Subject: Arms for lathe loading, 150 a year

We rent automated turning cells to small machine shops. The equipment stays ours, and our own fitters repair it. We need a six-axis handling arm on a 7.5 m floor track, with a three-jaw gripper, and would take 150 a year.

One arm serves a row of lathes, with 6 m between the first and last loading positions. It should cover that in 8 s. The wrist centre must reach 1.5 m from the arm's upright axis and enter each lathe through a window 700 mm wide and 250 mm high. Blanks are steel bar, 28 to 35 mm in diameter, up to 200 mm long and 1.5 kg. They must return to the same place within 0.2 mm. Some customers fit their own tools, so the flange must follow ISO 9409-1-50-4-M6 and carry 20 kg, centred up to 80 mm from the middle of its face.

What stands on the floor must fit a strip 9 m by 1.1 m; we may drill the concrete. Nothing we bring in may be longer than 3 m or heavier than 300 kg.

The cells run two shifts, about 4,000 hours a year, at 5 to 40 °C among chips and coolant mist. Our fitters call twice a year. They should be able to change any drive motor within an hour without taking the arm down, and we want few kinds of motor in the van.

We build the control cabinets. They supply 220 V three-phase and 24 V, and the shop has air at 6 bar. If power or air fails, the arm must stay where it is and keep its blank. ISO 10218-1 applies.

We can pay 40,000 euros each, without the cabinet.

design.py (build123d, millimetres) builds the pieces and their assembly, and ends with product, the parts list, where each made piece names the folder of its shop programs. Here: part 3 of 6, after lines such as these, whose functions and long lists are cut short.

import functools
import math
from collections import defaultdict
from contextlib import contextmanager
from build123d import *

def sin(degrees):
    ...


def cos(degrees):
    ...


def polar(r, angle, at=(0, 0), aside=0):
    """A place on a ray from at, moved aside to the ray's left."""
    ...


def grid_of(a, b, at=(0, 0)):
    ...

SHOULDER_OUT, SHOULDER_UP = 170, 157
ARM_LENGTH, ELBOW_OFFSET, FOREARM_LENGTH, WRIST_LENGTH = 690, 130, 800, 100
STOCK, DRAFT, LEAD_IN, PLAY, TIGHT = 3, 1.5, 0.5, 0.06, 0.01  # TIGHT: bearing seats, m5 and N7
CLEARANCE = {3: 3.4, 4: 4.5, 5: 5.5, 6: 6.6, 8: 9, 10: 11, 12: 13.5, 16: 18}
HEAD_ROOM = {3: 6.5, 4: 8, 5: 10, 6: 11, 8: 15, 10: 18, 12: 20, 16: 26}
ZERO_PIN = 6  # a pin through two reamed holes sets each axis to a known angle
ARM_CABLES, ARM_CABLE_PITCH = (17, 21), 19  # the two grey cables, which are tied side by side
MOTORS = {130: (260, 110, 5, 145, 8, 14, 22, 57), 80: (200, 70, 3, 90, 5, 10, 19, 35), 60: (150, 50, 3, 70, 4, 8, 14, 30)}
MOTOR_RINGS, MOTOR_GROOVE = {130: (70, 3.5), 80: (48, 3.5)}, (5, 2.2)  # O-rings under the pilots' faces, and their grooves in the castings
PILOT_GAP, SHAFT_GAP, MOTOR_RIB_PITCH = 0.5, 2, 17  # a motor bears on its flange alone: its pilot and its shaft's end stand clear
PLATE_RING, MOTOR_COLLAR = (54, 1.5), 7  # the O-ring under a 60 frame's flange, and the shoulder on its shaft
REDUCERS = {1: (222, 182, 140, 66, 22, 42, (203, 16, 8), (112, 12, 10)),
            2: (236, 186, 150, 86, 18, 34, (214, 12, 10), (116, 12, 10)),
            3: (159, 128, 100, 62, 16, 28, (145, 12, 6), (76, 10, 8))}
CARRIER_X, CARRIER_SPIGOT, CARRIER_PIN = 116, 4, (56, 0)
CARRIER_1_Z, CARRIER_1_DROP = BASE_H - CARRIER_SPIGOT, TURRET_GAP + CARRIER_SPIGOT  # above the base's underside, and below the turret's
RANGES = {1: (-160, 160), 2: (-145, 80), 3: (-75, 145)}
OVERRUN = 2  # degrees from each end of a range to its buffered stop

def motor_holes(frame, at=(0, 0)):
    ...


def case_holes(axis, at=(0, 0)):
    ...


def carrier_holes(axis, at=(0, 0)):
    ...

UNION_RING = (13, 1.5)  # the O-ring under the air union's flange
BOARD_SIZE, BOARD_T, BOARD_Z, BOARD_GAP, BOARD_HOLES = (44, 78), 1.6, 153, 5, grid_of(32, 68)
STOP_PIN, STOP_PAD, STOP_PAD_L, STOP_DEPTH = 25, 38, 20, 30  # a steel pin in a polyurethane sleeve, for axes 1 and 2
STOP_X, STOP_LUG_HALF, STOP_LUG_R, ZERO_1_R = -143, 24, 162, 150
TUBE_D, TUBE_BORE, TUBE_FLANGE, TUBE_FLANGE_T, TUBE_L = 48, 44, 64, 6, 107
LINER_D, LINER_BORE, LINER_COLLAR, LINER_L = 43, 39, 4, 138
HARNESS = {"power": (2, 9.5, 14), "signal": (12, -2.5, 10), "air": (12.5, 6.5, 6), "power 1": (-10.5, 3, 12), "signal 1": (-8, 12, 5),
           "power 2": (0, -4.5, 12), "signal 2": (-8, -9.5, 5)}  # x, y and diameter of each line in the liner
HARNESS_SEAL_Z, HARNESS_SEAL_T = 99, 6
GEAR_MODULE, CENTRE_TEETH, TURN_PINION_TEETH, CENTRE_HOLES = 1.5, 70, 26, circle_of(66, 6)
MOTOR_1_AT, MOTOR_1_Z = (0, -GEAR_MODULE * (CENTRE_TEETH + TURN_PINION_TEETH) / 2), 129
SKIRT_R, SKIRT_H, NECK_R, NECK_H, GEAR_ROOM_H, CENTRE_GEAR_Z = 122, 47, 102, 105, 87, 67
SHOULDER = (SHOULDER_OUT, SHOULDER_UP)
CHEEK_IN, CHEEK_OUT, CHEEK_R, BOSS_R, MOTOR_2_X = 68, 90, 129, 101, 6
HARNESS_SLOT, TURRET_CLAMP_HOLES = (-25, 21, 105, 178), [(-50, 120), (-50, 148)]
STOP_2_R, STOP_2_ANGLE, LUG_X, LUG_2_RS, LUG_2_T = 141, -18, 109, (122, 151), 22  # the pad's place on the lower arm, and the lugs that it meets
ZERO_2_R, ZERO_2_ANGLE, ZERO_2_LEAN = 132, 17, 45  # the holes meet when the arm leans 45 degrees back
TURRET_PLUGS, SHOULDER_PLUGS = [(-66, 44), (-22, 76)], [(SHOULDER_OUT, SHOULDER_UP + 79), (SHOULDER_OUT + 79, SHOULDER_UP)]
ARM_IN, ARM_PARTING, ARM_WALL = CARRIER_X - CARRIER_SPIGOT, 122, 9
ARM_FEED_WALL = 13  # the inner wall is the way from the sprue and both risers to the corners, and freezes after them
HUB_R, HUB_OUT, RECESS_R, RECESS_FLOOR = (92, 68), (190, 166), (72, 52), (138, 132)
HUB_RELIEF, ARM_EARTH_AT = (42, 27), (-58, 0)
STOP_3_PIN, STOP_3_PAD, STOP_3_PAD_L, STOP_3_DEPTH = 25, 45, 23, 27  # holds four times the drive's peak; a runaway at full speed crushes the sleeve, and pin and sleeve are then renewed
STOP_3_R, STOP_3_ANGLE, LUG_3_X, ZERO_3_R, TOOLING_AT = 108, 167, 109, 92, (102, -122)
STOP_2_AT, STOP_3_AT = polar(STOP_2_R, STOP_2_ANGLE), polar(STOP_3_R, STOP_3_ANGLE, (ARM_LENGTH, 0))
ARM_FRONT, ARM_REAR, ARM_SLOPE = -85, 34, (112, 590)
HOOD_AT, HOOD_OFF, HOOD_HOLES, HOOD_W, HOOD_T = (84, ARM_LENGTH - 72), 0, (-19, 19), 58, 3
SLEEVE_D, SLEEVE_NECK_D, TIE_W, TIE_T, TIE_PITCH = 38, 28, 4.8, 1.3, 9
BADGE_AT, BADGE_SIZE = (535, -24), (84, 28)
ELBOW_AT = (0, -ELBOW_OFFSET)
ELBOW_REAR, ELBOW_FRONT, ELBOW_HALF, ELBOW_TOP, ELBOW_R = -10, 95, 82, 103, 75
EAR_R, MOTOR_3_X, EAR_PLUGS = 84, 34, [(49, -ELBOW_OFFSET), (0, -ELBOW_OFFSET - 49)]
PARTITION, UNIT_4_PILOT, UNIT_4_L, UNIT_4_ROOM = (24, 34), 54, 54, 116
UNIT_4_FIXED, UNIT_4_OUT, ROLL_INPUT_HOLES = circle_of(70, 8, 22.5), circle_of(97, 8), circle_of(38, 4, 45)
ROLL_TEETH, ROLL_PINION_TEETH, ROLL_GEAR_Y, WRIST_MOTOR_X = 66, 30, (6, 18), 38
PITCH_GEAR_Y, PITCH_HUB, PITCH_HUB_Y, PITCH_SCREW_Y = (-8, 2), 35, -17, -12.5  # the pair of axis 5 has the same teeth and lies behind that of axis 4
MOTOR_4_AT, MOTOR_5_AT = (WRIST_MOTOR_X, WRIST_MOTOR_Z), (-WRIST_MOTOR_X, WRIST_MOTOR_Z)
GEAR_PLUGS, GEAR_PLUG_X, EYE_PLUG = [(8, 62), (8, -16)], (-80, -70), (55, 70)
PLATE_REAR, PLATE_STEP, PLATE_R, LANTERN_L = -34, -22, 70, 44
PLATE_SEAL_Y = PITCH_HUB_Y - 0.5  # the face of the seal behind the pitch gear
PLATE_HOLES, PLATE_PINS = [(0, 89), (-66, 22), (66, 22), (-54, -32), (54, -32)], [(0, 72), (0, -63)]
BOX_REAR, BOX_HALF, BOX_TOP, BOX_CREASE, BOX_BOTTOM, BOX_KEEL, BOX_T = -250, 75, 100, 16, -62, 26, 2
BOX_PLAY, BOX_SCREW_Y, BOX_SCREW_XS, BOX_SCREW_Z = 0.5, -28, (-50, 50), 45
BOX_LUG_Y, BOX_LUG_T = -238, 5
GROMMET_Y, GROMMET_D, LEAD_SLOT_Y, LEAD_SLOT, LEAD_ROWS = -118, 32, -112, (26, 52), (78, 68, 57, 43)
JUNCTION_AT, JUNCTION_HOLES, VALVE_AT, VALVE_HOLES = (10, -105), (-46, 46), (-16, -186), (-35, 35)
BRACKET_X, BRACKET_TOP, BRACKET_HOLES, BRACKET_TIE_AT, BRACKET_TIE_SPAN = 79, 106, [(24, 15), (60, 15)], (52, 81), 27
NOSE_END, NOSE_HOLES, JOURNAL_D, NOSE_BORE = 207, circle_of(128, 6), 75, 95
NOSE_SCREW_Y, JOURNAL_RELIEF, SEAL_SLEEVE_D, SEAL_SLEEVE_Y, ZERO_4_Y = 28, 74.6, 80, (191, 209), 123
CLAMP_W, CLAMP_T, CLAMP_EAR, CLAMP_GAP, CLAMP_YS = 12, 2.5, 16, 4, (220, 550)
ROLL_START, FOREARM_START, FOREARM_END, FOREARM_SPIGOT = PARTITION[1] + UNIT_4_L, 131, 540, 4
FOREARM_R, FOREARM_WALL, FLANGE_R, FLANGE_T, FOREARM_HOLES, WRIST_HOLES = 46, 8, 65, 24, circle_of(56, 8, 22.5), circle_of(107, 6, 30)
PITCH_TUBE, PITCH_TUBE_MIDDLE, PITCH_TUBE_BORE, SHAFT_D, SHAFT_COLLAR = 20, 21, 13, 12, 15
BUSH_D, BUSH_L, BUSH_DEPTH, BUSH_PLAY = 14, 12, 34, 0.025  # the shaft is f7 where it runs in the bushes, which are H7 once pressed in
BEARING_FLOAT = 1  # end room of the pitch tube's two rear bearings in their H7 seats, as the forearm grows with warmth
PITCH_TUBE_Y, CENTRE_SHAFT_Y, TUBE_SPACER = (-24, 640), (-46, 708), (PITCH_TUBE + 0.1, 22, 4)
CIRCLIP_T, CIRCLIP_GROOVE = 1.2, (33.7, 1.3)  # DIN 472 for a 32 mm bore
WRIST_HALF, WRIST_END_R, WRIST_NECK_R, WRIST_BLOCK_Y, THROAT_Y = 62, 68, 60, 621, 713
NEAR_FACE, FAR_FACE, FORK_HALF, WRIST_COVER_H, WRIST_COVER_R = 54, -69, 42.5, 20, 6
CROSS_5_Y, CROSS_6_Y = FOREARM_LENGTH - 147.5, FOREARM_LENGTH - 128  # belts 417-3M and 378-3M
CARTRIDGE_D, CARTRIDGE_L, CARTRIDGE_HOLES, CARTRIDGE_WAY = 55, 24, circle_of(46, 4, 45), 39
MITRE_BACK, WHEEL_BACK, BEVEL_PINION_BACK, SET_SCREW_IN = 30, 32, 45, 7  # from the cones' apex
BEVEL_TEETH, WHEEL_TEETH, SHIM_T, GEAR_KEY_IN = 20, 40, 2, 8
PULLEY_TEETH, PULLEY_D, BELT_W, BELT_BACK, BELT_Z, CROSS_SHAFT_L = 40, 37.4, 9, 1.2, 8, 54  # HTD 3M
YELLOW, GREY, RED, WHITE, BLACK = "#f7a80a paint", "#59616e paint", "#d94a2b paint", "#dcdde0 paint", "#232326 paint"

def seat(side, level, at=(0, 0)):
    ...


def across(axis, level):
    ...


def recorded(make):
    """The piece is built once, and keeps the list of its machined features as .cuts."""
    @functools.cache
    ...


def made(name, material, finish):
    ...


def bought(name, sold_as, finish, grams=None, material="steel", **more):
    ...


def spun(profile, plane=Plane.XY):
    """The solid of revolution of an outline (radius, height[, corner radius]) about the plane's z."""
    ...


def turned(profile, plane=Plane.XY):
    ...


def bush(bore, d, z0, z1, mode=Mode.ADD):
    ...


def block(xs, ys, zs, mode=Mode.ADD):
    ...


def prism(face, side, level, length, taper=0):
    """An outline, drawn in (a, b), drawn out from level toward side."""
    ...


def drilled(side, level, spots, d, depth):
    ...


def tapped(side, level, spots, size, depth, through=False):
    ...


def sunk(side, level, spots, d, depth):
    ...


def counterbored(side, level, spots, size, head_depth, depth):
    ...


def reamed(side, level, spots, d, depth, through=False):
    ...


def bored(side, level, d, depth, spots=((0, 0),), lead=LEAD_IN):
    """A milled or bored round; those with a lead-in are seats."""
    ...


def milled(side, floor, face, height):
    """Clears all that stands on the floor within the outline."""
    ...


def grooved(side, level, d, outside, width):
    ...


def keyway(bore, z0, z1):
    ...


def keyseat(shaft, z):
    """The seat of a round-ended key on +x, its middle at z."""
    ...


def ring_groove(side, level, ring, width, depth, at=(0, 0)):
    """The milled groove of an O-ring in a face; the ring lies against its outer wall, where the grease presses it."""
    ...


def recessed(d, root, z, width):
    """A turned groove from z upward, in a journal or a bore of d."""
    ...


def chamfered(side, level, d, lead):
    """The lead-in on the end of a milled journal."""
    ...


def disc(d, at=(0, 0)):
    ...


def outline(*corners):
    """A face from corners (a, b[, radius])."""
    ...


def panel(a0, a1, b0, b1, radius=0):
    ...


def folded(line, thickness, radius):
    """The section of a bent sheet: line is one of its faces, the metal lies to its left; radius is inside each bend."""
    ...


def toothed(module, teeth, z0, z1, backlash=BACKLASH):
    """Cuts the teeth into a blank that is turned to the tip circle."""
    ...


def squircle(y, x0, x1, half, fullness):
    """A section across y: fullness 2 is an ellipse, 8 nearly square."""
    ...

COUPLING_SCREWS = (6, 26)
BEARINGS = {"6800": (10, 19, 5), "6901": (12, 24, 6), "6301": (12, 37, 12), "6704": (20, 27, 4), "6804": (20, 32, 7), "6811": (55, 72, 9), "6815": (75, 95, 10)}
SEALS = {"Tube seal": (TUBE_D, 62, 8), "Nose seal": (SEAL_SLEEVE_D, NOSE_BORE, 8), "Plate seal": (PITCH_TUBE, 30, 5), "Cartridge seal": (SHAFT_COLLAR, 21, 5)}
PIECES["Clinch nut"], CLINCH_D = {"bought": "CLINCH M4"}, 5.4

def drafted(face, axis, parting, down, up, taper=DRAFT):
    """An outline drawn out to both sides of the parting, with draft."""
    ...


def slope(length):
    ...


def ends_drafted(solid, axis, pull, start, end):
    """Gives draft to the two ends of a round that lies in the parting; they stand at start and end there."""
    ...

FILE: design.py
@bought("Board spacer", "spacer sleeve 6x3.2x5", "white plastic", 0.2, "PA6")
def make_board_spacer():
    with BuildPart() as spacer:
        bush(3.2, 6, 0, BOARD_GAP)
    return spacer.part


@bought("Air union", "push-in bulkhead union M10 for air tube, with an O-ring groove in its flange", "chrome", 16, "brass", threads=[{"male": True, "d": 10, "pitch": 1.5, "from": [0, 0, 0], "to": [0, 0, -16]}])
def make_air_union():
    outer, depth = UNION_RING[0] / 2 + UNION_RING[1], 0.8 * UNION_RING[1]
    with BuildPart() as union:
        turned([(0, -16), (5, -16), (5, 0), (outer - 2, 0), (outer - 2, depth), (outer, depth), (outer, 0), (9, 0), (9, 3), (7, 3), (7, 14), (0, 14)])
    return union.part


STOP_PADS = {"Stop pad": (STOP_PIN - 1, STOP_PAD, STOP_PAD_L), "Elbow stop pad": (STOP_3_PIN - 1, STOP_3_PAD, STOP_3_PAD_L)}  # stretched onto their pins
for name, (bore, outside, length) in STOP_PADS.items():
    bought(name, f"polyurethane buffer sleeve {bore}x{outside}x{length}, 90 Shore A", "black rubber", round(0.00094 * length * (outside ** 2 - bore ** 2)), "rubber")


@made("Cable tube", "steel C45", "steel")
def make_cable_tube():
    r, bore, flange = TUBE_D / 2, TUBE_BORE / 2, TUBE_FLANGE / 2
    with BuildPart() as tube:  # closes the grease room
        turned([(bore + 0.5, 0), (flange - 0.5, 0), (flange, 0.5), (flange, TUBE_FLANGE_T), (r, TUBE_FLANGE_T), (r, TUBE_L - 2), (r - 0.8, TUBE_L), (bore + 0.4, TUBE_L),
                (bore, TUBE_L - 0.4), (bore, 0.5)])
    return tube.part


@made("Harness liner", "acetal (POM)", "white plastic")
def make_harness_liner():
    r, bore, collar = LINER_D / 2, LINER_BORE / 2, (TUBE_D + 2.1) / 2
    with BuildPart() as liner:  # hangs from the turret and turns with the harness, so that no line wipes on the fixed cable tube
        turned([(bore, 0, 1.5), (collar, 0), (collar, 0.5 - LINER_COLLAR), (collar - 0.5, -LINER_COLLAR), (r, -LINER_COLLAR), (r, -LINER_L), (bore, -LINER_L, 1.5)])
    return liner.part


@bought("Harness seal", "split multi-cable grommet for a 50 mm bore, a cord grip for seven lines", "black rubber", 12, "rubber NBR")
def make_harness_seal():
    with BuildPart() as seal:  # closes the turret's bore and carries the harness round with it
        bush(0, TUBE_D + 4, 0, HARNESS_SEAL_T)
        for x, y, d in HARNESS.values():
            drilled("+z", HARNESS_SEAL_T, [(x, y)], d, HARNESS_SEAL_T)
    return seal.part


def wheel_features(teeth, width, pilot, bore, holes, screw, bearing=None):
    """A spur wheel that is screwed to a hollow input shaft; z = 0 lies on the shaft's face, and a bearing may float in the other."""
    tip, mouth = GEAR_MODULE * (teeth + 2) / 2, [(bore / 2, width)]
    if bearing:
        seat_r, floor = (bearing[1] + TIGHT) / 2, width - bearing[2] - BEARING_FLOAT
        mouth = [(seat_r + 0.5, width), (seat_r, width - 0.5), (seat_r, floor), (bore / 2, floor)]
    turned([(pilot / 2 + 0.5, 0), (tip, 0), (tip, width), *mouth, (bore / 2, 4.5), (pilot / 2, 4.5), (pilot / 2, 0.5)])
    toothed(GEAR_MODULE, teeth, 0, width)
    counterbored("+z", width, holes, screw, screw + 1, width)


def pinion_features(teeth, width, length, bore, screw_z):
    """A pinion for a motor's keyed shaft; z = 0 is the end with the teeth."""
    tip, hub = GEAR_MODULE * (teeth + 2) / 2, min(GEAR_MODULE * (teeth - 3) / 2, bore / 2 + 7)
    turned([(bore / 2 + 0.5, 0), (tip, 0), (tip, width), (hub, width, 1), (hub, length - 0.5), (hub - 0.5, length), (bore / 2 + 0.5, length), (bore / 2, length - 0.5), (bore / 2, 0.5)])
    toothed(GEAR_MODULE, teeth, 0, width)
    keyway(bore, 0, length)
    tapped("-x", -hub, [(0, screw_z)], 4, hub - bore / 2 + 1, through=True)


@made("Centre gear", "case-hardening steel 16MnCr5", "steel")
def make_centre_gear():
    with BuildPart() as gear:
        wheel_features(CENTRE_TEETH, 14, 56 + PLAY, TUBE_D + 3, CENTRE_HOLES, 4)
    return gear.part

@made("Turret pinion", "case-hardening steel 16MnCr5", "steel")
def make_turret_pinion():
    with BuildPart() as pinion:
        pinion_features(TURN_PINION_TEETH, 18, 52, 22, 40)
    return pinion.part


# ================================================================== turret
def cheek_plan():
    """The cheek that carries axis 2, as seen along that axis."""
    y, z = SHOULDER
    rim = lambda angle: (y + CHEEK_R * cos(angle), z + CHEEK_R * sin(angle))
    with BuildSketch() as plan:
        with BuildLine():
            FilletPolyline(rim(-90), (40, z - CHEEK_R), (-98, SKIRT_H - 4), (-98, 158), rim(135), radius=25)
            ThreePointArc(rim(135), rim(0), rim(-90))
        make_face()
    return plan.face() if plan.face().normal_at().Z > 0 else -plan.face()


def motor_seat(frame, side, level, at):
    """The bore for a motor's pilot, with an O-ring's groove in its floor."""
    pilot, pilot_h = MOTORS[frame][1:3]
    bored(side, level, pilot + PLAY, pilot_h + PILOT_GAP, [at])
    ring_groove(side, level - (pilot_h + PILOT_GAP) * float(side[0] + "1"), MOTOR_RINGS[frame], *MOTOR_GROOVE, at)


def shoulder_lug(end):
    """The place of a corner on the lug that ends axis 2's forward (0) or rearward (1) swing: by its radius, and its distance behind the face that the pad meets."""
    way_out = 2 * end - 1
    ray = 90 + RANGES[2][end] + STOP_2_ANGLE + way_out * OVERRUN
    return lambda r, behind: polar(r, ray, SHOULDER, way_out * (STOP_PAD / 2 + behind))


@functools.cache
def turret_casting():
    pad_y, shoulder = MOTOR_1_AT[1], seat("+x", 0, SHOULDER)
    with BuildPart() as casting:  # parted in the plane x = 0
        add(ends_drafted(spun([(0, -10), (SKIRT_R, -10), (SKIRT_R, SKIRT_H, 5), (NECK_R, SKIRT_H + 26, 12), (NECK_R, NECK_H + 1, 10), (0, NECK_H + 1)]), "z", "x", -STOCK - 2.5, NECK_H))
        add(drafted(outline((pad_y - 70, MOTOR_1_Z + STOCK + 2, 3), (pad_y - 70, 104, 6), (pad_y - 20, 70, 6), (pad_y + 69, 70, 6), (pad_y + 69, MOTOR_1_Z + STOCK + 2, 3)), "x", 0, 68, 70))
        add(drafted(panel(-STOP_LUG_R, -105, -STOCK, 40, 4), "x", 0, STOP_LUG_HALF, STOP_LUG_HALF))  # the stop lug of axis 1
        cheek = prism(cheek_plan(), "+x", 0, CHEEK_OUT, DRAFT)
        add(cheek.fillet(5, cheek.edges().group_by(Axis.X)[-1]).split(across("x", CHEEK_IN)))
        add(spun([(0, MOTOR_2_X - STOCK), (BOSS_R, MOTOR_2_X - STOCK, 6), (BOSS_R, CHEEK_IN + 1), (0, CHEEK_IN + 1)], shoulder))
        add(prism(outline((60, 36, 4), (112, 36, 4), (80, 72, 4), (60, 72, 4)), "+x", CHEEK_OUT - 6, LUG_X - CHEEK_OUT + 6, DRAFT))
        (inner, outer), front, rear = LUG_2_RS, shoulder_lug(0), shoulder_lug(1)
        for lug, level in ((rear, CHEEK_OUT - 6), (front, CHEEK_IN)):  # the stop lugs of axis 2; the front one stands on an ear of the cheek
            add(prism(outline(*[(*lug(r, behind), 2) for r, behind in ((inner, 0), (outer, 0), (outer, LUG_2_T), (inner - 4, LUG_2_T))]), "+x", level, LUG_X - level, DRAFT))
        add(prism(outline(front(inner - 16, -20), (*front(outer - 2, 2), 2), (*front(outer - 2, LUG_2_T + 2), 2), front(inner - 24, LUG_2_T + 36)), "+x", CHEEK_IN, CHEEK_OUT - CHEEK_IN - 2, DRAFT))
    return casting.part


@functools.cache
def turret_cores():
    """The rooms of the two reducers, less their stock."""
    (flange, case, *_), room, floor = REDUCERS[1], REDUCERS[2][1] / 2 - STOCK, CARRIER_X - REDUCERS[2][3] - 4 + STOCK
    seat_z = REDUCERS[1][5] - CARRIER_1_DROP - STOCK
    pinion_room = prism(panel(-40, 40, -104, -42, 14), "+z", GEAR_ROOM_H - 6, MOTOR_1_Z - GEAR_ROOM_H - 8).split(Plane((0, -84, GEAR_ROOM_H - 6), z_dir=(0, 1, 1)))
    return (spun([(0, -12), (flange / 2 - 2, -12), (flange / 2 - 2, seat_z), (case / 2 - STOCK, seat_z), (case / 2 - STOCK, GEAR_ROOM_H - STOCK), (0, GEAR_ROOM_H - STOCK)]).fuse(pinion_room),
            spun([(0, floor), (room - 2, floor, 4), (room, CHEEK_OUT + 1), (0, CHEEK_OUT + 1)], seat("+x", 0, SHOULDER)))


@made("Turret", "ductile iron", YELLOW)
def make_turret():
    (flange_1, case_1, _, _, _, back_1, *_), (flange_2, case_2, _, length_2, _, back_2, *_) = REDUCERS[1], REDUCERS[2]
    seat_z, seat_x, floor_x = back_1 - CARRIER_1_DROP, CARRIER_X - back_2, CARRIER_X - length_2 - 4
    pilot_floor = MOTOR_1_Z - MOTORS[130][2] - PILOT_GAP
    with BuildPart() as turret:
        add(turret_casting())
        add(list(turret_cores()), mode=Mode.SUBTRACT)
        milled("-z", 0, disc(380), 8)
        bored("-z", 0, flange_1 + 2, seat_z, lead=0)
        bored("-z", seat_z, case_1 + PLAY, GEAR_ROOM_H - seat_z, lead=1)
        bored("-z", GEAR_ROOM_H, SEALS["Tube seal"][1], SEALS["Tube seal"][2])
        tapped("-z", seat_z, case_holes(1), 8, 14)
        reamed("-z", 0, [(0, -ZERO_1_R)], ZERO_PIN, 40, through=True)  # meets the base's hole after half a turn
        milled("+z", MOTOR_1_Z, panel(-110, CHEEK_IN - 1, MOTOR_1_AT[1] - 110, 12, 11), 60)
        motor_seat(130, "+z", MOTOR_1_Z, MOTOR_1_AT)
        bored("+z", pilot_floor, 48, pilot_floor - CENTRE_GEAR_Z + 4, [MOTOR_1_AT], lead=0)
        bored("+z", MOTOR_1_Z, TUBE_D + 2, MOTOR_1_Z - GEAR_ROOM_H, lead=0)
        tapped("+z", MOTOR_1_Z, motor_holes(130, MOTOR_1_AT), 8, 16)
        tapped("-z", GEAR_ROOM_H, TURRET_PLUGS, 10, NECK_H - GEAR_ROOM_H, through=True)
        bored("+x", CHEEK_OUT, flange_2 + 1, CHEEK_OUT - seat_x, [SHOULDER], lead=0)
        bored("+x", seat_x, case_2 + PLAY, seat_x - floor_x, [SHOULDER], lead=1)
        bored("+x", floor_x, 44, floor_x - MOTOR_2_X + STOCK, [SHOULDER], lead=0)
        tapped("+x", seat_x, case_holes(2, SHOULDER), 10, 14, through=True)
        milled("+x", CHEEK_IN - 2, panel(*HARNESS_SLOT, 18), CHEEK_OUT - CHEEK_IN + 2)  # the trunks leave it downward, under the arm's way; the sleeve hides its lower end
        reamed("+x", CHEEK_OUT, [polar(ZERO_2_R, 90 + ZERO_2_LEAN + ZERO_2_ANGLE, SHOULDER)], ZERO_PIN, CHEEK_OUT - CHEEK_IN, through=True)
        milled("+x", CHEEK_OUT - 2, panel(-73, -24, 105, 163, 9), 2)
        tapped("+x", CHEEK_OUT - 2, TURRET_CLAMP_HOLES, 5, 10)
        milled("-x", MOTOR_2_X, panel(SHOULDER_OUT - 66, SHOULDER_OUT + 140, SHOULDER_UP - 66, SHOULDER_UP + 140, 10), STOCK)
        motor_seat(130, "-x", MOTOR_2_X, SHOULDER)
        tapped("-x", MOTOR_2_X, motor_holes(130, SHOULDER), 8, 13)
        tapped("-x", MOTOR_2_X, SHOULDER_PLUGS, 10, floor_x - MOTOR_2_X, through=True)
    return turret.part


@made("Turret clamp", "steel DC01", BLACK)
def make_turret_clamp():
    with BuildPart() as clamp:  # the sleeve is tied to its upright leg
        add(prism(folded([(-68, 0), (-29, 0), (-29, 21)], 2, 2), "+y", 110, 48))
        drilled("+z", 2, TURRET_CLAMP_HOLES, CLEARANCE[5], 2)
        drilled("-x", -31, [(y, 14) for _, y in TURRET_CLAMP_HOLES], 5, 2)
    return clamp.part


# ================================================================== lower arm
def arm_plan(inset=0):
    """Two hubs joined by a beam that bows forward."""
    ends, middle = (0, ARM_LENGTH), ARM_LENGTH / 2
    rim = lambda k, angle: (ends[k] + (HUB_R[k] - inset) * cos(angle), (HUB_R[k] - inset) * sin(angle))
    tangent = lambda angle: (-sin(angle), cos(angle))
    with BuildSketch() as plan:
        with BuildLine():
            Spline(rim(0, -90), (middle, ARM_FRONT + inset), rim(1, -85), tangents=(tangent(-90), tangent(-85)))
            ThreePointArc(rim(1, -85), rim(1, 0), rim(1, 108))
            Spline(rim(1, 108), (560, ARM_REAR + 7 - inset), (middle + 50, ARM_REAR - 2 - inset), (190, ARM_REAR + 13 - inset), rim(0, 68), tangents=(tangent(108), tangent(68)))
            ThreePointArc(rim(0, 68), rim(0, 180), rim(0, -90))
        make_face()
    return plan.face()


def arm_side(inset=0):
    """The outer face falls from the shoulder's hub to the elbow's."""
    low, high = (z - inset for z in HUB_OUT)
    return prism(outline((-120, 90), (ARM_LENGTH + 100, 90), (ARM_LENGTH + 100, high), (ARM_SLOPE[1], high, 300), (ARM_SLOPE[0], low, 300), (-120, low)), "+y", -130, 260)


@functools.cache
def arm_casting():
    level = lambda z, inset: Pos(0, 0, z) * arm_plan(inset).outer_wire()
    top = HUB_OUT[0] + 2
    outer = Solid.make_loft([level(ARM_PARTING, 0), level(top, slope(top - ARM_PARTING))], ruled=True).intersect(arm_side()).solid()
    inner = Solid.make_loft([level(ARM_IN, 0.6), level(ARM_PARTING, 0)], ruled=True)
    with BuildPart() as casting:
        add(outer.fillet(9, [edge for edge in outer.edges() if edge.bounding_box().min.Z > ARM_PARTING + 20 and edge.bounding_box().size.X > 8]))
        add(inner.fillet(5, inner.edges().group_by(Axis.Z)[0]))
        drop = (HUB_OUT[0] - HUB_OUT[1]) / (ARM_SLOPE[1] - ARM_SLOPE[0])
        badge = Plane((*BADGE_AT, HUB_OUT[0] - drop * (BADGE_AT[0] - ARM_SLOPE[0]) - 2), x_dir=(0, 1, 0), z_dir=(drop, 0, 1))
        with BuildSketch(badge):  # the recess for the maker's badge
            SlotOverall(*BADGE_SIZE)
        extrude(amount=4, taper=-20, mode=Mode.SUBTRACT)
        for x, r in zip((0, ARM_LENGTH), HUB_RELIEF):
            add(spun([(0, ARM_IN), (r + 2, ARM_IN), (r, CARRIER_X + 3, 3), (0, CARRIER_X + 3)], seat("+z", 0, (x, 0))), mode=Mode.SUBTRACT)
    return casting.part


@functools.cache
def arm_core():
    """The hollow, through which the harness runs from one hub's recess to the other's."""
    tunnel = [panel(40, 130, -24, 24), panel(ARM_LENGTH - 110, ARM_LENGTH - 30, -24, 24)]
    with BuildPart() as core:
        add(prism(arm_plan(ARM_WALL + 1).intersect(panel(100, ARM_LENGTH - 88, -130, 130)).face(), "+z", ARM_IN + ARM_FEED_WALL, 80))
        add([prism(face, "+z", floor + STOCK + 1, 60) for face, floor in zip(tunnel, RECESS_FLOOR)])
        add(arm_side(ARM_WALL), mode=Mode.INTERSECT)
        for at, pin, depth in ((STOP_2_AT, STOP_PIN, STOP_DEPTH), (STOP_3_AT, STOP_3_PIN, STOP_3_DEPTH)):  # the bosses of the stop pins
            add(spun([(0, ARM_IN), (pin / 2 + 9, ARM_IN), (pin / 2 + 9, ARM_IN + depth + 10, 4), (0, ARM_IN + depth + 10)], seat("+z", 0, at)), mode=Mode.SUBTRACT)
        for x, r, relief, floor, face in zip((0, ARM_LENGTH), RECESS_R, HUB_RELIEF, RECESS_FLOOR, HUB_OUT):
            add(spun([(0, floor - 3), (relief, floor - 3, 3), (relief + 2, floor + STOCK), (r - 2, floor + STOCK, 4), (r, face), (0, face)], seat("+z", 0, (x, 0))))
    return core.part


ARM_HOOD_HOLES = [[(x, y + HOOD_OFF) for y in HOOD_HOLES] for x in HOOD_AT]


@made("Lower arm", "ductile iron", YELLOW)
def make_lower_arm():
    with BuildPart() as arm:
        add(arm_casting())
        add(arm_core(), mode=Mode.SUBTRACT)
        for axis, x, r, floor, face, hood in zip((2, 3), (0, ARM_LENGTH), RECESS_R, RECESS_FLOOR, HUB_OUT, ARM_HOOD_HOLES):
            bored("-z", ARM_IN, REDUCERS[axis][2] + PLAY, CARRIER_SPIGOT, [(x, 0)])
            bored("+z", face, 2 * r - 7, face - floor, [(x, 0)], lead=0)
            drilled("-z", CARRIER_X, carrier_holes(axis, (x, 0)), CLEARANCE[REDUCERS[axis][7][2]], floor - CARRIER_X)
            tapped("+z", floor - 3, [(x, 0)], 8, floor - CARRIER_X - 6, through=True)  # jacks the hub off its spigot
            tapped("+z", face, hood, 5, ARM_WALL + 0.5, through=True)
        tapped("+z", RECESS_FLOOR[0], [ARM_EARTH_AT], 6, 11)  # the earth point, left bare
        reamed("-z", ARM_IN, [STOP_2_AT], STOP_PIN, STOP_DEPTH)
        reamed("-z", ARM_IN, [STOP_3_AT], STOP_3_PIN, STOP_3_DEPTH)
        reamed("-z", ARM_IN, [polar(ZERO_2_R, ZERO_2_ANGLE), (ARM_LENGTH - ZERO_3_R, 0)], ZERO_PIN, ARM_FEED_WALL, through=True)
    return arm.part


@made("Sleeve hood", "steel DC01", "#2c2d31 paint")
def make_sleeve_hood():
    with BuildPart() as hood:  # holds the sleeve's end down in the hub's recess
        add(prism(folded([(-8, 0), (14, 0), (52, 24)], HOOD_T, HOOD_T), "+y", -HOOD_W / 2, HOOD_W))
        drilled("+z", HOOD_T, [(0, y) for y in HOOD_HOLES], CLEARANCE[5], HOOD_T)
    return hood.part


TIES = {"Cable tie": (SLEEVE_D,), "Neck tie": (SLEEVE_NECK_D,), "Pair tie": ARM_CABLES}  # what each goes round
for name in TIES:
    bought(name, "cable tie 4.8x200", "black plastic", 1, "PA6")


@recorded
def make_tie(d, second=0):
    with BuildPart() as tie:
        with BuildSketch():
            Circle(d / 2 + TIE_T)
            if second:
                with Locations((ARM_CABLE_PITCH, 0)):
                    Circle(second / 2 + TIE_T)
                add(outline((0, -d / 2 - TIE_T), (ARM_CABLE_PITCH, -second / 2 - TIE_T), (ARM_CABLE_PITCH, second / 2 + TIE_T), (0, d / 2 + TIE_T)))
                add(outline((0, -d / 2), (ARM_CABLE_PITCH, -second / 2), (ARM_CABLE_PITCH, second / 2), (0, d / 2)), mode=Mode.SUBTRACT)
                add(disc(second, (ARM_CABLE_PITCH, 0)), mode=Mode.SUBTRACT)
            Circle(d / 2, mode=Mode.SUBTRACT)
        extrude(amount=TIE_W)
        block((-3, 3), (d / 2 + 0.5, d / 2 + 5), (0, TIE_W))
    return tie.part


# ================================================================== elbow
def elbow_section(half, top, radius, corner):
    """Square above, where two motors stand side by side, and round below."""
    with BuildSketch() as section:
        with BuildLine():
            lean = math.degrees(math.acos(radius / math.hypot(half, 16)) - math.atan2(16, half))
            low = (radius * cos(lean), -radius * sin(lean))
            FilletPolyline(low, (half, 16), (half, top), (-half, top), (-half, 16), (-low[0], low[1]), radius=corner)
            ThreePointArc((-low[0], low[1]), (0, -radius), low)
        make_face()
    return section.face()


def box_line(inset=0):
    """The outside corners of the rear box's right half, from the keel to the top."""
    lean = math.atan2(BOX_CREASE - BOX_BOTTOM, BOX_HALF - BOX_KEEL)
    return [(BOX_KEEL - inset * math.tan(lean / 2), BOX_BOTTOM + inset), (BOX_HALF - inset, BOX_CREASE + inset * math.tan(math.pi / 4 - lean / 2)), (BOX_HALF - inset, BOX_TOP - inset)]


def box_plan(inset, corner):
    right = box_line(inset)
    return outline(*[(x, z, corner) for x, z in right], *[(-x, z, corner) for x, z in right[::-1]])


EAR_FACE = CARRIER_X - REDUCERS[3][5]
# Where the lower arm's pad stands at the two stops of axis 3, as y and z
ELBOW_PADS = [polar(STOP_3_R, 90 + STOP_3_ANGLE - bend - way_out * OVERRUN, ELBOW_AT) for bend, way_out in zip(RANGES[3], (-1, 1))]


@functools.cache
def elbow_casting():
    face, back, (_, z) = EAR_FACE + STOCK, MOTOR_3_X - STOCK, ELBOW_AT
    with BuildPart() as casting:  # parted in the plane y = 0
        housing = drafted(elbow_section(ELBOW_HALF + 1, ELBOW_TOP + 1, ELBOW_R + 1, 14), "y", 0, STOCK - ELBOW_REAR, ELBOW_FRONT - 12)
        add(housing.fillet(10, housing.edges().group_by(Axis.Y)[-1]))
        add(spun([(0, 60), (ELBOW_R - 0.8, 60), (ELBOW_R - 2, ELBOW_FRONT + STOCK), (0, ELBOW_FRONT + STOCK)], seat("+y", 0)))
        add(ends_drafted(spun([(0, back - 4), (54, back - 4), (73, 48, 10), (EAR_R, 64, 10), (EAR_R, face + 4), (0, face + 4)], seat("+x", 0, ELBOW_AT)), "x", "y", back - 1.5, face + 2))
        web = prism(outline((-62, z + 40), (-8, z + 92), (-8, -6), (70, -6), (76, z + 70), (66, z + 20)), "+x", 30, 60)
        add(web.intersect(prism(outline((35, 0), (44, -90), (EAR_FACE - 6, -90), (EAR_FACE - 3, 0), (EAR_FACE - 6, 90), (44, 90)), "+z", z, 140)).solid())
        add(drafted(panel(66, EAR_FACE - 2, z - EAR_R - 15, z - EAR_R + 8, 4), "y", 0, 14, 14, 3))  # the lug of the zero hole
        (front_y, front_z), (rear_y, rear_z), r = *ELBOW_PADS, STOP_3_PAD / 2
        add(prism(panel(58, LUG_3_X + STOCK + 2, front_z + r - slope(front_y), front_z + r + 48, 4), "+y", 0, front_y + 18, DRAFT))  # the stop lugs of axis 3
        add(drafted(panel(56, LUG_3_X + STOCK, rear_z - 16, rear_z + 13, 4), "y", 0, -rear_y - r, 30))
        room = UNIT_4_ROOM / 2 - STOCK
        add(spun([(0, PARTITION[1] + STOCK), (room - 2, PARTITION[1] + STOCK, 4), (room, ELBOW_FRONT + 4), (0, ELBOW_FRONT + 4)], seat("+y", 0)), mode=Mode.SUBTRACT)
    return casting.part


@functools.cache
def elbow_cores():
    """The room of reducer 3, and that of the wrist motors' gears."""
    room, floor = REDUCERS[3][1] / 2 - STOCK, CARRIER_X - REDUCERS[3][3] - 3 + STOCK
    with BuildSketch() as gears:
        Circle(54)
        for x, top in (MOTOR_4_AT, MOTOR_5_AT):
            SlotCenterPoint((x / 2, top / 2), (x, top), 58)
        fillet([corner for corner in gears.vertices() if math.hypot(corner.X, corner.Y) < 60], 8)
    return (spun([(0, floor), (room, floor, 4), (room, LUG_3_X + 7), (0, LUG_3_X + 7)], seat("+x", 0, ELBOW_AT)),
            prism(gears.face(), "-y", PARTITION[0] - STOCK, PARTITION[0] - ELBOW_REAR))


@made("Elbow housing", "aluminium A356", YELLOW)
def make_elbow_housing():
    floor = CARRIER_X - REDUCERS[3][3] - 3
    with BuildPart() as elbow:
        add(elbow_casting())
        add(list(elbow_cores()), mode=Mode.SUBTRACT)
        milled("-y", ELBOW_REAR, outline((-130, -110), (-27, -110), (130, 8), (130, 150), (-130, 150)), EAR_R)
        bored("-y", PARTITION[0] - STOCK, 104, STOCK, lead=0)
        sunk("-y", ELBOW_REAR, NOSE_HOLES, HEAD_ROOM[6], NOSE_SCREW_Y - ELBOW_REAR)
        tapped("-y", ELBOW_REAR, PLATE_HOLES, 5, 15)
        reamed("-y", ELBOW_REAR, PLATE_PINS, 6, 9)
        milled("+y", ELBOW_FRONT, disc(230), STOCK)
        bored("+y", ELBOW_FRONT, UNIT_4_ROOM, ELBOW_FRONT - PARTITION[1])
        bored("+y", PARTITION[1], UNIT_4_PILOT + PLAY, PARTITION[1] - PARTITION[0])
        drilled("+y", PARTITION[1], UNIT_4_FIXED, CLEARANCE[5], PARTITION[1] - PARTITION[0])
        drilled("+y", ELBOW_FRONT, NOSE_HOLES, CLEARANCE[6], ELBOW_FRONT - NOSE_SCREW_Y)
        milled("+x", LUG_3_X, disc(280, ELBOW_AT), 7)
        bored("+x", LUG_3_X, 2 * EAR_R + 2, LUG_3_X - EAR_FACE, [ELBOW_AT], lead=0)
        reamed("+x", EAR_FACE - 2, [(0, ELBOW_AT[1] - ZERO_3_R)], ZERO_PIN, EAR_FACE - 68, through=True)  # meets the arm's hole when the forearm stands square to it
        drilled("+x", LUG_3_X, [TOOLING_AT], CLEARANCE[6], LUG_3_X - 57)  # with the zero hole, holds the casting down while the motor's seat is cut
        bored("+x", EAR_FACE, REDUCERS[3][1] + PLAY, EAR_FACE - floor, [ELBOW_AT], lead=1)
        bored("+x", floor, 38, floor - MOTOR_3_X + 6, [ELBOW_AT], lead=0)
        tapped("+x", EAR_FACE, case_holes(3, ELBOW_AT), 6, 15)
        milled("+x", BRACKET_X, panel(2, 130, -14, 130, 11), 6)
        tapped("+x", BRACKET_X, BRACKET_HOLES, 5, 10)
        tapped("+x", BRACKET_X, [EYE_PLUG], 12, 18)  # takes a lifting eye
        milled("-x", MOTOR_3_X, panel(-90, 90, ELBOW_AT[1] - 90, -ELBOW_R - 3), 6)
        motor_seat(80, "-x", MOTOR_3_X, ELBOW_AT)
        tapped("-x", MOTOR_3_X, motor_holes(80, ELBOW_AT), 5, 12)
        tapped("-x", MOTOR_3_X, EAR_PLUGS, 8, floor - MOTOR_3_X, through=True)
        for x, at in zip(GEAR_PLUG_X, GEAR_PLUGS):  # fill and drain of the wrist motors' gears
            sunk("-x", x - 8, [at], 14, 8)
            tapped("-x", x, [at], 8, 20, through=True)
    return elbow.part


@made("Motor plate", "aluminium 6061-T6", YELLOW)
def make_motor_plate():
    motors = [(0, 0), MOTOR_4_AT, MOTOR_5_AT]
    _, outside, width = SEALS["Plate seal"]
    with BuildPart() as plate:  # closes the gears' grease room, on a film of liquid gasket; the rear box slides over its step
        add(prism(elbow_section(ELBOW_HALF, ELBOW_TOP, PLATE_R, 14), "+y", PLATE_REAR, ELBOW_REAR - PLATE_REAR))
        milled("-y", PLATE_STEP, panel(-140, 140, -130, 160).cut(box_plan(BOX_T + BOX_PLAY, 4)).face(), PLATE_STEP - PLATE_REAR)
        bored("-y", PLATE_REAR, MOTORS[60][1] + PLAY, ELBOW_REAR - PLATE_REAR, motors[1:])
        bored("-y", PLATE_REAR, MOTORS[60][1] + PLAY, 5)
        bored("-y", PLATE_REAR + 5, 36, 3, lead=0)
        bored("-y", PLATE_REAR + 8, outside - 5, ELBOW_REAR - PLATE_REAR - 8, lead=0)
        bored("+y", ELBOW_REAR, PITCH_HUB + 5, ELBOW_REAR - PLATE_SEAL_Y, lead=0)
        bored("+y", PLATE_SEAL_Y, outside, width)
        for at in motors[1:]:
            ring_groove("-y", PLATE_REAR, PLATE_RING, 2, 0.75 * PLATE_RING[1], at)
        reamed("+y", ELBOW_REAR, PLATE_PINS, 6, 8)
        tapped("-y", PLATE_REAR, [hole for at in motors for hole in motor_holes(60, at)], 4, 12)
        sunk("-y", PLATE_REAR, PLATE_HOLES[:3], HEAD_ROOM[5], PLATE_STEP - PLATE_REAR)
        drilled("-y", PLATE_STEP, PLATE_HOLES, CLEARANCE[5], ELBOW_REAR - PLATE_STEP)
        tapped("+z", BOX_TOP - BOX_T - BOX_PLAY, [(x, BOX_SCREW_Y) for x in BOX_SCREW_XS], 4, 10)
        tapped("-z", BOX_BOTTOM + BOX_T + BOX_PLAY, [(0, BOX_SCREW_Y)], 4, 10)
        for side, s in (("+x", 1), ("-x", -1)):
            tapped(side, s * (BOX_HALF - BOX_T - BOX_PLAY), [(BOX_SCREW_Y, BOX_SCREW_Z)], 4, 9)
    return plate.part


COUPLING_Y = CENTRE_SHAFT_Y[0] - 18


def lantern_plan():
    return panel(-30, 30, -30, 30, 5)


@made("Motor lantern", "aluminium 6061-T6", "aluminium")
def make_motor_lantern():
    _, pilot, pilot_h, *_ = MOTORS[60]
    with BuildPart() as lantern:  # sets the motor of axis 6 back behind its coupling
        add(prism(lantern_plan(), "-z", pilot_h, LANTERN_L + pilot_h))
        milled("+z", 0, disc(140).cut(disc(pilot)).face(), pilot_h)
        bored("-z", -LANTERN_L, pilot + PLAY, pilot_h + 1)
        bored("+z", pilot_h, 38, LANTERN_L, lead=0)
        drilled("+z", 0, motor_holes(60), CLEARANCE[4], LANTERN_L)
        drilled("+x", 30, [(0, COUPLING_Y + COUPLING_SCREWS[0] - PLATE_REAR)], 8, 12)  # for the key of the coupling's set screw
    return lantern.part


@made("Roll gear", "case-hardening steel 16MnCr5", "steel")
def make_roll_gear():
    with BuildPart() as gear:
        wheel_features(ROLL_TEETH, ROLL_GEAR_Y[1] - ROLL_GEAR_Y[0], 30 + PLAY, 24, ROLL_INPUT_HOLES, 3, BEARINGS["6704"])
    return gear.part


PINION_SCREW_Y = -16


@made("Roll pinion", "case-hardening steel 16MnCr5", "steel")
def make_roll_pinion():
    with BuildPart() as pinion:
        pinion_features(ROLL_PINION_TEETH, 14, ROLL_GEAR_Y[1] + 1 - PLATE_REAR - MOTOR_COLLAR, 14, ROLL_GEAR_Y[1] + 1 - PINION_SCREW_Y)
    return pinion.part


@made("Pitch pinion", "case-hardening steel 16MnCr5", "steel")
def make_pitch_pinion():
    with BuildPart() as pinion:
        pinion_features(ROLL_PINION_TEETH, 12, PITCH_GEAR_Y[1] + 1 - PLATE_REAR - MOTOR_COLLAR, 14, PITCH_GEAR_Y[1] + 1 - PINION_SCREW_Y)
    return pinion.part


PITCH_GEAR_BORE = PITCH_TUBE + 2 * TIGHT


@made("Pitch gear", "case-hardening steel 16MnCr5", "steel")
def make_pitch_gear():
    tip, hub, bore = GEAR_MODULE * (ROLL_TEETH + 2) / 2, PITCH_HUB / 2, PITCH_GEAR_BORE / 2
    width, length = PITCH_GEAR_Y[1] - PITCH_GEAR_Y[0], PITCH_GEAR_Y[1] - PITCH_HUB_Y
    with BuildPart() as gear:  # slides on the pitch tube by hand, up to a spacer, and is locked on its key; the hub stands out of the housing
        turned([(bore + 0.5, 0), (tip, 0), (tip, width), (hub, width), (hub, length - 0.5), (hub - 0.5, length), (bore + 0.5, length), (bore, length - 0.5), (bore, 0.5)])
        toothed(GEAR_MODULE, ROLL_TEETH, 0, width)
        keyway(PITCH_TUBE, 0, length)
        tapped("+x", hub, [(0, PITCH_GEAR_Y[1] - PITCH_SCREW_Y)], 4, hub - bore + 1, through=True)
    return gear.part


BOX_L = PLATE_STEP - BOX_REAR - BOX_T
BOX_NUTS = [(JUNCTION_AT[0], JUNCTION_AT[1] + y) for y in JUNCTION_HOLES] + [(VALVE_AT[0] + x, VALVE_AT[1]) for x in VALVE_HOLES]


@made("Box hood", "steel DC01", "#2c2d31 paint")
def make_box_hood():
    with BuildPart() as hood:
        add(prism(folded([(BOX_HALF, BOX_CREASE), (BOX_HALF, BOX_TOP), (-BOX_HALF, BOX_TOP), (-BOX_HALF, BOX_CREASE)], BOX_T, BOX_T), "-y", PLATE_STEP, BOX_L))
        drilled("+z", BOX_TOP, [(x, BOX_SCREW_Y) for x in BOX_SCREW_XS], CLEARANCE[4], BOX_T)
        for side, s in (("+x", 1), ("-x", -1)):
            drilled(side, s * BOX_HALF, [(BOX_SCREW_Y, BOX_SCREW_Z)], CLEARANCE[4], BOX_T)
        drilled("+z", BOX_TOP, BOX_NUTS, CLINCH_D, BOX_T)
        with BuildSketch(Plane.XY.offset(BOX_TOP)):  # under the junction box, for the motors' leads
            with Locations((0, LEAD_SLOT_Y)):
                RectangleRounded(*LEAD_SLOT, 8)
        extrude(amount=-BOX_T, mode=Mode.SUBTRACT)
    return hood.part


@made("Box trough", "steel DC01", "#2c2d31 paint")
def make_box_trough():
    run = Vector(BOX_HALF - BOX_KEEL, BOX_CREASE - BOX_BOTTOM)
    x, z, _ = Vector(BOX_KEEL, BOX_BOTTOM) + run * (1 - BOX_T * run.X / run.Y / run.length)
    with BuildPart() as trough:  # comes off by two screws, to reach the wrist motors' plugs
        add(prism(folded([(-x, z), (-BOX_KEEL, BOX_BOTTOM), (BOX_KEEL, BOX_BOTTOM), (x, z)], BOX_T, BOX_T), "-y", PLATE_STEP, BOX_L))
        drilled("-z", BOX_BOTTOM, [(0, BOX_SCREW_Y), (0, BOX_LUG_Y)], CLEARANCE[4], BOX_T)
        drilled("-z", BOX_BOTTOM, [(0, GROMMET_Y)], GROMMET_D, BOX_T)  # for the leads of motor 3
    return trough.part


@bought("Grommet", "rubber grommet for a 32 mm hole in 2 mm sheet", "black rubber", 5, "rubber NBR")
def make_grommet():
    r = GROMMET_D / 2
    with BuildPart() as grommet:
        turned([(r - 3, -2.5), (r + 2, -2.5, 1), (r + 2, 0), (r, 0), (r, BOX_T), (r + 2, BOX_T), (r + 2, BOX_T + 2.5, 1), (r - 3, BOX_T + 2.5)])
    return grommet.part


@made("Box end", "steel DC01", "#2c2d31 paint")
def make_box_end():
    with BuildPart() as end:
        add(prism(box_plan(0, 2 * BOX_T), "+y", BOX_REAR, BOX_T))
    return end.part


@made("Box lug", "mild steel S235", "#2c2d31 paint")
def make_box_lug():
    with BuildPart() as lug:  # takes the trough's rear screw
        add(prism(outline((-14, BOX_REAR + BOX_T), (14, BOX_REAR + BOX_T), (14, BOX_LUG_Y + 9, 5), (-14, BOX_LUG_Y + 9, 5)), "+z", BOX_BOTTOM + BOX_T, BOX_LUG_T))
        tapped("-z", BOX_BOTTOM + BOX_T, [(0, BOX_LUG_Y)], 4, BOX_LUG_T, through=True)
    return lug.part


@made("Elbow bracket", "steel DC01", BLACK)
def make_elbow_bracket():
    top, (x, y) = BRACKET_TOP, BRACKET_TIE_AT
    with BuildPart() as bracket:  # the sleeve is tied down on its top leg
        add(prism(folded([(BRACKET_X, -11), (BRACKET_X, top), (BRACKET_X - 52, top)][::-1], 2, 2), "+y", 6, 91))
        add(prism(panel(-10, 66, 42, top + 10, 5), "+x", 0, 100), mode=Mode.SUBTRACT)
        drilled("+x", BRACKET_X + 2, BRACKET_HOLES, CLEARANCE[5], 2)
        drilled("+z", top + 2, [(x + s * BRACKET_TIE_SPAN / 2, y) for s in (-1, 1)], 7, 2)
    return bracket.part


@bought("Bracket tie", "cable tie 4.8x250", "black plastic", 1.3, "PA6")
def make_bracket_tie():
    r, half = SLEEVE_D / 2, (BRACKET_TIE_SPAN - TIE_T) / 2
    with BuildPart() as tie:  # round the sleeve and through the bracket's two holes; y = 0 is the sleeve's middle
        with BuildSketch():
            for grow, mode in ((TIE_T, Mode.ADD), (0, Mode.SUBTRACT)):
                side = [(half + grow, -r - 2 - grow), (half + grow, 1 - r), (r - 1.5 + grow, -6)]
                Circle(r + grow, mode=mode)
                Polygon(*side, *[(-x, y) for x, y in side[::-1]], align=None, mode=mode)
        extrude(amount=TIE_W / 2, both=True)
    return tie.part


@bought("Junction box", "terminal box 80x60x30, IP65, with flanges and 64 keyed plug contacts, 20 of them for 16 A", "#2c2d31 plastic", 160, "ABS")
def make_junction_box():
    with BuildPart() as box:
        add(prism(panel(-30, 30, -40, 40, 4), "+z", 0, 30))
        add(prism(panel(-12, 12, -53, 53, 3), "+z", 0, 4))
        drilled("+z", 4, [(0, y) for y in JUNCTION_HOLES], CLEARANCE[4], 4)
    return box.part


@bought("Valve", "solenoid valve 5/2, 24 V 2 W, on its manifold, with pressure switch and push-in fittings", "#26272b paint", 410, "aluminium")
def make_valve():
    with BuildPart() as valve:
        block((-28, 28), (-24, 24), (0, 22))
        block((-42, 42), (-10, 10), (0, 4))
        add(spun([(0, 23), (8, 23), (8, 44, 2), (0, 44)], seat("-y", 0, (0, 11))))  # the pressure switch
        for x in (-14, 14):
            add(prism(panel(x - 11, x + 11, -44, 30, 2), "+z", 22, 30))
        with Locations(*grid_of(28, 20)):
            with Locations((0, 8, 52)):
                Cylinder(5.5, 12, align=(Align.CENTER, Align.CENTER, Align.MIN))
        drilled("+z", 4, [(x, 0) for x in VALVE_HOLES], CLEARANCE[4], 4)
    return valve.part

@made("Nose", "aluminium 6061-T6", YELLOW)
def make_nose():
    y, r, seat_r, end = ELBOW_FRONT, ELBOW_R - 2, (NOSE_BORE - TIGHT) / 2, NOSE_END
    spigot = (UNIT_4_ROOM - PLAY) / 2
    with BuildPart() as nose:  # z runs along axis 4
        turned([(54, y - 4), (spigot - 0.5, y - 4), (spigot, y - 3.5), (spigot, y), (r, y), (r - 1, y + 30, 150), (55, end, 5), (seat_r + 0.5, end), (seat_r, end - 0.5), (seat_r, end - 8),
                (seat_r - 3, end - 8), (seat_r - 3, end - 16), (seat_r, end - 16), (seat_r, end - 27), (seat_r + 1, end - 29), (54, y + 10)])
        tapped("-z", y, NOSE_HOLES, 6, 16)
        reamed("-x", 1 - r, [(0, ZERO_4_Y)], ZERO_PIN, r - 52, through=True)  # the zero hole of axis 4, which a screw plugs
        tapped("-x", 1 - r, [(0, ZERO_4_Y)], 8, 10)
    return nose.part


@made("Roll flange", "aluminium 6061-T6", "aluminium")
def make_roll_flange():
    y, end, web, journal, seat_r = ROLL_START, FOREARM_START, FOREARM_START - 16, (JOURNAL_RELIEF + PLAY) / 2, (BEARINGS["6804"][1] + TIGHT) / 2
    floor = web + BEARINGS["6804"][2] + BEARING_FLOAT
    with BuildPart() as flange:  # between unit 4 and the forearm; a bearing of the pitch tube floats in its web
        turned([(34.5, y - 3), (37.5, y - 3), (38 - PLAY / 2, y - 2.5), (38 - PLAY / 2, y), (52.5, y), (52.5, y + 12), (42, y + 12), (42, end + FOREARM_SPIGOT), (journal + 0.5, end + FOREARM_SPIGOT),
                (journal, end + FOREARM_SPIGOT - 0.5), (journal, end), (14, end), (14, floor), (seat_r, floor), (seat_r, web + 0.5), (seat_r + 0.5, web), (34.5, web)])
        tapped("-z", y, UNIT_4_OUT, 4, 12, through=True)
        drilled("+z", end, FOREARM_HOLES, CLEARANCE[6], 16)
        reamed("-x", -42, [(0, ZERO_4_Y)], ZERO_PIN, 7)
    return flange.part


# ================================================================== forearm
@functools.cache
def forearm_casting():
    start, end, journal = FOREARM_START - STOCK, FOREARM_END + STOCK, JOURNAL_D / 2 + STOCK
    with BuildPart() as casting:  # parted in the plane z = 0
        add(ends_drafted(spun([(0, start - 3), (journal, start - 3), (journal, NOSE_END + 2), (FOREARM_R, NOSE_END + 4, 2), (FOREARM_R, FOREARM_END - FLANGE_T - 8, 14),
                               (FLANGE_R, FOREARM_END - FLANGE_T - 2, 2), (FLANGE_R, end + 3), (0, end + 3)], seat("+y", 0)), "y", "z", start - 1, end + 1.5))
    return casting.part


@functools.cache
def forearm_core():
    r = FOREARM_R - FOREARM_WALL
    return spun([(0, FOREARM_START - 10), (18, FOREARM_START - 10), (18, FOREARM_START + 25), (30, FOREARM_START + 40), (30, NOSE_END + 5), (r, NOSE_END + 25),
                 (r, FOREARM_END + 10), (0, FOREARM_END + 10)], seat("+y", 0))


CUP_D = 88


@made("Forearm", "aluminium A356", YELLOW)
def make_forearm():
    with BuildPart() as forearm:
        add(forearm_casting())
        add(forearm_core(), mode=Mode.SUBTRACT)
        milled("+y", FOREARM_END, disc(200), 6)
        bored("+y", FOREARM_END, CUP_D, 6)
        drilled("+y", FOREARM_END, WRIST_HOLES, CLEARANCE[6], FLANGE_T)
        milled("-y", FOREARM_START, disc(160), 6)
        seat_y = SEAL_SLEEVE_Y[0] - BEARINGS["6815"][2]
        milled("-y", seat_y, disc(160).cut(disc(JOURNAL_RELIEF)).face(), seat_y - FOREARM_START)
        milled("-y", SEAL_SLEEVE_Y[1], disc(160).cut(disc(JOURNAL_D + TIGHT)).face(), SEAL_SLEEVE_Y[1] - seat_y)
        chamfered("-y", FOREARM_START, JOURNAL_RELIEF, 1)
        tapped("-y", FOREARM_START, FOREARM_HOLES, 6, 16)
        grooved("+y", FOREARM_END - FLANGE_T, 2 * FOREARM_R + 3, 2 * FLANGE_R + 10, 14)
    return forearm.part


SEAL_SLEEVE_BORE = JOURNAL_D - 3 * TIGHT


@made("Seal sleeve", "case-hardening steel 16MnCr5", "steel")
def make_seal_sleeve():
    r, bore, (start, end) = SEAL_SLEEVE_D / 2, SEAL_SLEEVE_BORE / 2, SEAL_SLEEVE_Y
    with BuildPart() as sleeve:  # the hard, ground land of the nose's seal, and the shoulder of its bearing
        turned([(bore + 0.3, start), (r - 0.8, start), (r, start + 2), (r, end), (bore + 0.5, end), (bore, end - 0.5), (bore, start + 0.3)])
    return sleeve.part


BAND_CLAMPS = {"Forearm clamp": (FOREARM_R,), "Wrist clamp": (WRIST_NECK_R,)}
for name, (r,) in BAND_CLAMPS.items():
    bought(name, f"half of a two-bolt pipe clamp for {2 * r} mm, one ear tapped M5", BLACK, r)


@recorded
def make_band_clamp(r):
    ear, screw, top = r + CLAMP_EAR, r + CLAMP_EAR - 6, CLAMP_GAP / 2 + 4
    with BuildPart() as half:  # the air tubes are tied to it
        add(prism(disc(2 * (r + CLAMP_T)).intersect(panel(-ear, ear, CLAMP_GAP / 2, ear)).face(), "+y", -CLAMP_W / 2, CLAMP_W))
        block((-ear, ear), (-CLAMP_W / 2, CLAMP_W / 2), (CLAMP_GAP / 2, top))
        add(prism(disc(2 * r), "+y", -CLAMP_W / 2, CLAMP_W), mode=Mode.SUBTRACT)
        drilled("+z", top, [(screw, 0)], CLEARANCE[5], 4)
        tapped("+z", top, [(-screw, 0)], 5, 4, through=True)
    return half.part


WHEEL_SEAT_Y = CROSS_5_Y - WHEEL_BACK
TUBE_BEARING_Y = WHEEL_SEAT_Y - TUBE_SPACER[2]


@made("Bearing cup", "aluminium 6061-T6", "aluminium")
def make_bearing_cup():
    y, end, r, seat_r = FOREARM_END, WHEEL_SEAT_Y, CUP_D / 2 + 4 * TIGHT, (BEARINGS["6804"][1] - TIGHT) / 2
    floor = TUBE_BEARING_Y - BEARINGS["6804"][2]
    with BuildPart() as cup:  # centres the wrist on the forearm; its shoulder and a circlip hold the pitch tube's front bearing both ways
        turned([(14, y - 6), (r - 0.5, y - 6), (r, y - 5.5), (r, y), (40 - PLAY / 2, y), (40 - PLAY / 2, y + 7), (39, y + 8), (24, y + 8), (21, end - 1), (20, end), (seat_r + 0.5, end),
                (seat_r, end - 0.5), (seat_r, floor), (14, floor)])
        recessed(2 * seat_r, CIRCLIP_GROOVE[0], TUBE_BEARING_Y, CIRCLIP_GROOVE[1])
    return cup.part


def stepped(ends, diameters, bore=0, lead=LEAD_IN):
    """The outline of a shaft along z, with a lead-in at both ends."""
    side = [(d / 2, z) for d, span in zip(diameters, zip(ends, ends[1:])) for z in span]
    (first, start), (last, end) = side[0], side[-1]
    return [(bore / 2, start), (first - lead, start), (first, start + lead), *side[1:-1], (last, end - lead), (last - lead, end), (bore / 2, end)]


# From the rear: the seal's hardened land and the gear's seat, that of the 6704, a lead, a 6804's seat, the plain tube whose steps stop both bearings, seats of a 6804 and the wheel
PITCH_TUBE_STEPS = [PITCH_TUBE_Y[0], ROLL_GEAR_Y[0], ROLL_GEAR_Y[0] + BEARINGS["6704"][2], FOREARM_START - 16, FOREARM_START - 9, TUBE_BEARING_Y - 7, TUBE_BEARING_Y, PITCH_TUBE_Y[1]]
PITCH_TUBE_DS = [PITCH_TUBE, PITCH_TUBE + TIGHT, PITCH_TUBE, PITCH_TUBE + TIGHT, PITCH_TUBE_MIDDLE, PITCH_TUBE + TIGHT, PITCH_TUBE]
PITCH_TUBE_KEYS = (PITCH_HUB_Y + 8, WHEEL_SEAT_Y + GEAR_KEY_IN)
CENTRE_SHAFT_KEYS = (COUPLING_Y + COUPLING_SCREWS[1], CROSS_6_Y + MITRE_BACK - GEAR_KEY_IN)
CROSS_SHAFT_KEYS = (-GEAR_KEY_IN, CARTRIDGE_L + BELT_Z - 1)


@made("Pitch tube", "steel C45", "steel")
def make_pitch_tube():
    with BuildPart() as tube:  # drives axis 5
        turned(stepped(PITCH_TUBE_STEPS, PITCH_TUBE_DS, PITCH_TUBE_BORE, 0.3))
        for side, end, y in zip(("-z", "+z"), PITCH_TUBE_Y, PITCH_TUBE_KEYS):
            reamed(side, end, [(0, 0)], BUSH_D, BUSH_DEPTH)
            keyseat(PITCH_TUBE, y)
    return tube.part


@made("Centre shaft", "steel C45", "steel")
def make_centre_shaft():
    rear, front = CENTRE_SHAFT_Y
    with BuildPart() as shaft:  # drives axis 6; only the seat of its mitre gear and ball bearing is tight
        turned(stepped([rear, CROSS_6_Y, front], [SHAFT_D - BUSH_PLAY, SHAFT_D + TIGHT]))
        for y in CENTRE_SHAFT_KEYS:
            keyseat(SHAFT_D, y)
    return shaft.part


# ================================================================== wrist
def wrist_plan(start=WRIST_BLOCK_Y):
    """A cheek and its cover, as seen along axis 5."""
    reach = math.sqrt(WRIST_END_R ** 2 - WRIST_HALF ** 2)
    with BuildSketch() as plan:
        with BuildLine():
            FilletPolyline((FOREARM_LENGTH + reach, WRIST_HALF), (start, WRIST_HALF), (start, -WRIST_HALF), (FOREARM_LENGTH + reach, -WRIST_HALF), radius=12)
            ThreePointArc((FOREARM_LENGTH + reach, -WRIST_HALF), (FOREARM_LENGTH + WRIST_END_R, 0), (FOREARM_LENGTH + reach, WRIST_HALF))
        make_face()
        fillet(plan.vertices().group_by(Axis.X)[-1], 20)
    return plan.face()


@functools.cache
def wrist_casting():
    near, far, r, tip = NEAR_FACE + STOCK + 1.5, FAR_FACE - STOCK - 1.5, WRIST_NECK_R, FOREARM_LENGTH + WRIST_END_R + 5
    fork = outline((far, WRIST_BLOCK_Y - 2, 4), (near, WRIST_BLOCK_Y - 2, 4), (near, tip), (FORK_HALF, tip), (FORK_HALF, THROAT_Y, 6), (-FORK_HALF, THROAT_Y, 6), (-FORK_HALF, tip), (far, tip))
    with BuildPart() as casting:  # parted in the plane z = 0
        add(drafted(fork, "z", 0, WRIST_HALF + 1, WRIST_HALF + 1, 1.2))
        add(prism(wrist_plan(WRIST_BLOCK_Y - 4), "+x", -100, 200), mode=Mode.INTERSECT)
        add(ends_drafted(spun([(0, FOREARM_END - 8), (r, FOREARM_END - 8), (r, 580), (0, 580)], seat("+y", 0)), "y", "z", FOREARM_END - STOCK - 1.5, 590))
        add(Solid.make_loft([squircle(y, x0, x1, half, n) for y, x0, x1, half, n in (
            (572, 0.3 - r, r - 0.3, r - 0.3, 2), (590, -r - 1, r, r, 2.2), (606, -r - 5, r - 1, r + 0.5, 2.8), (WRIST_BLOCK_Y + 4, FAR_FACE + 1, NEAR_FACE + 1, r + 1, 4))]))
    return casting.part


@functools.cache
def wrist_core():
    gears = prism(panel(608, 697, -48, 48, 16), "+x", -30, 45)
    return spun([(0, FOREARM_END - 10), (37, FOREARM_END - 10), (37, 630, 10), (0, 630)], seat("+y", 0)).fuse(gears.fillet(5, gears.edges().filter_by(Plane.YZ)))


def cartridge_seat(side, face, y, way_depth):
    level = face - CARTRIDGE_L * float(side[0] + "1")
    bored(side, face, CARTRIDGE_D + PLAY, CARTRIDGE_L, [(y, 0)])
    bored(side, level, CARTRIDGE_WAY, way_depth, [(y, 0)])
    tapped(side, level, [(y + a, b) for a, b in CARTRIDGE_HOLES], 4, 10)
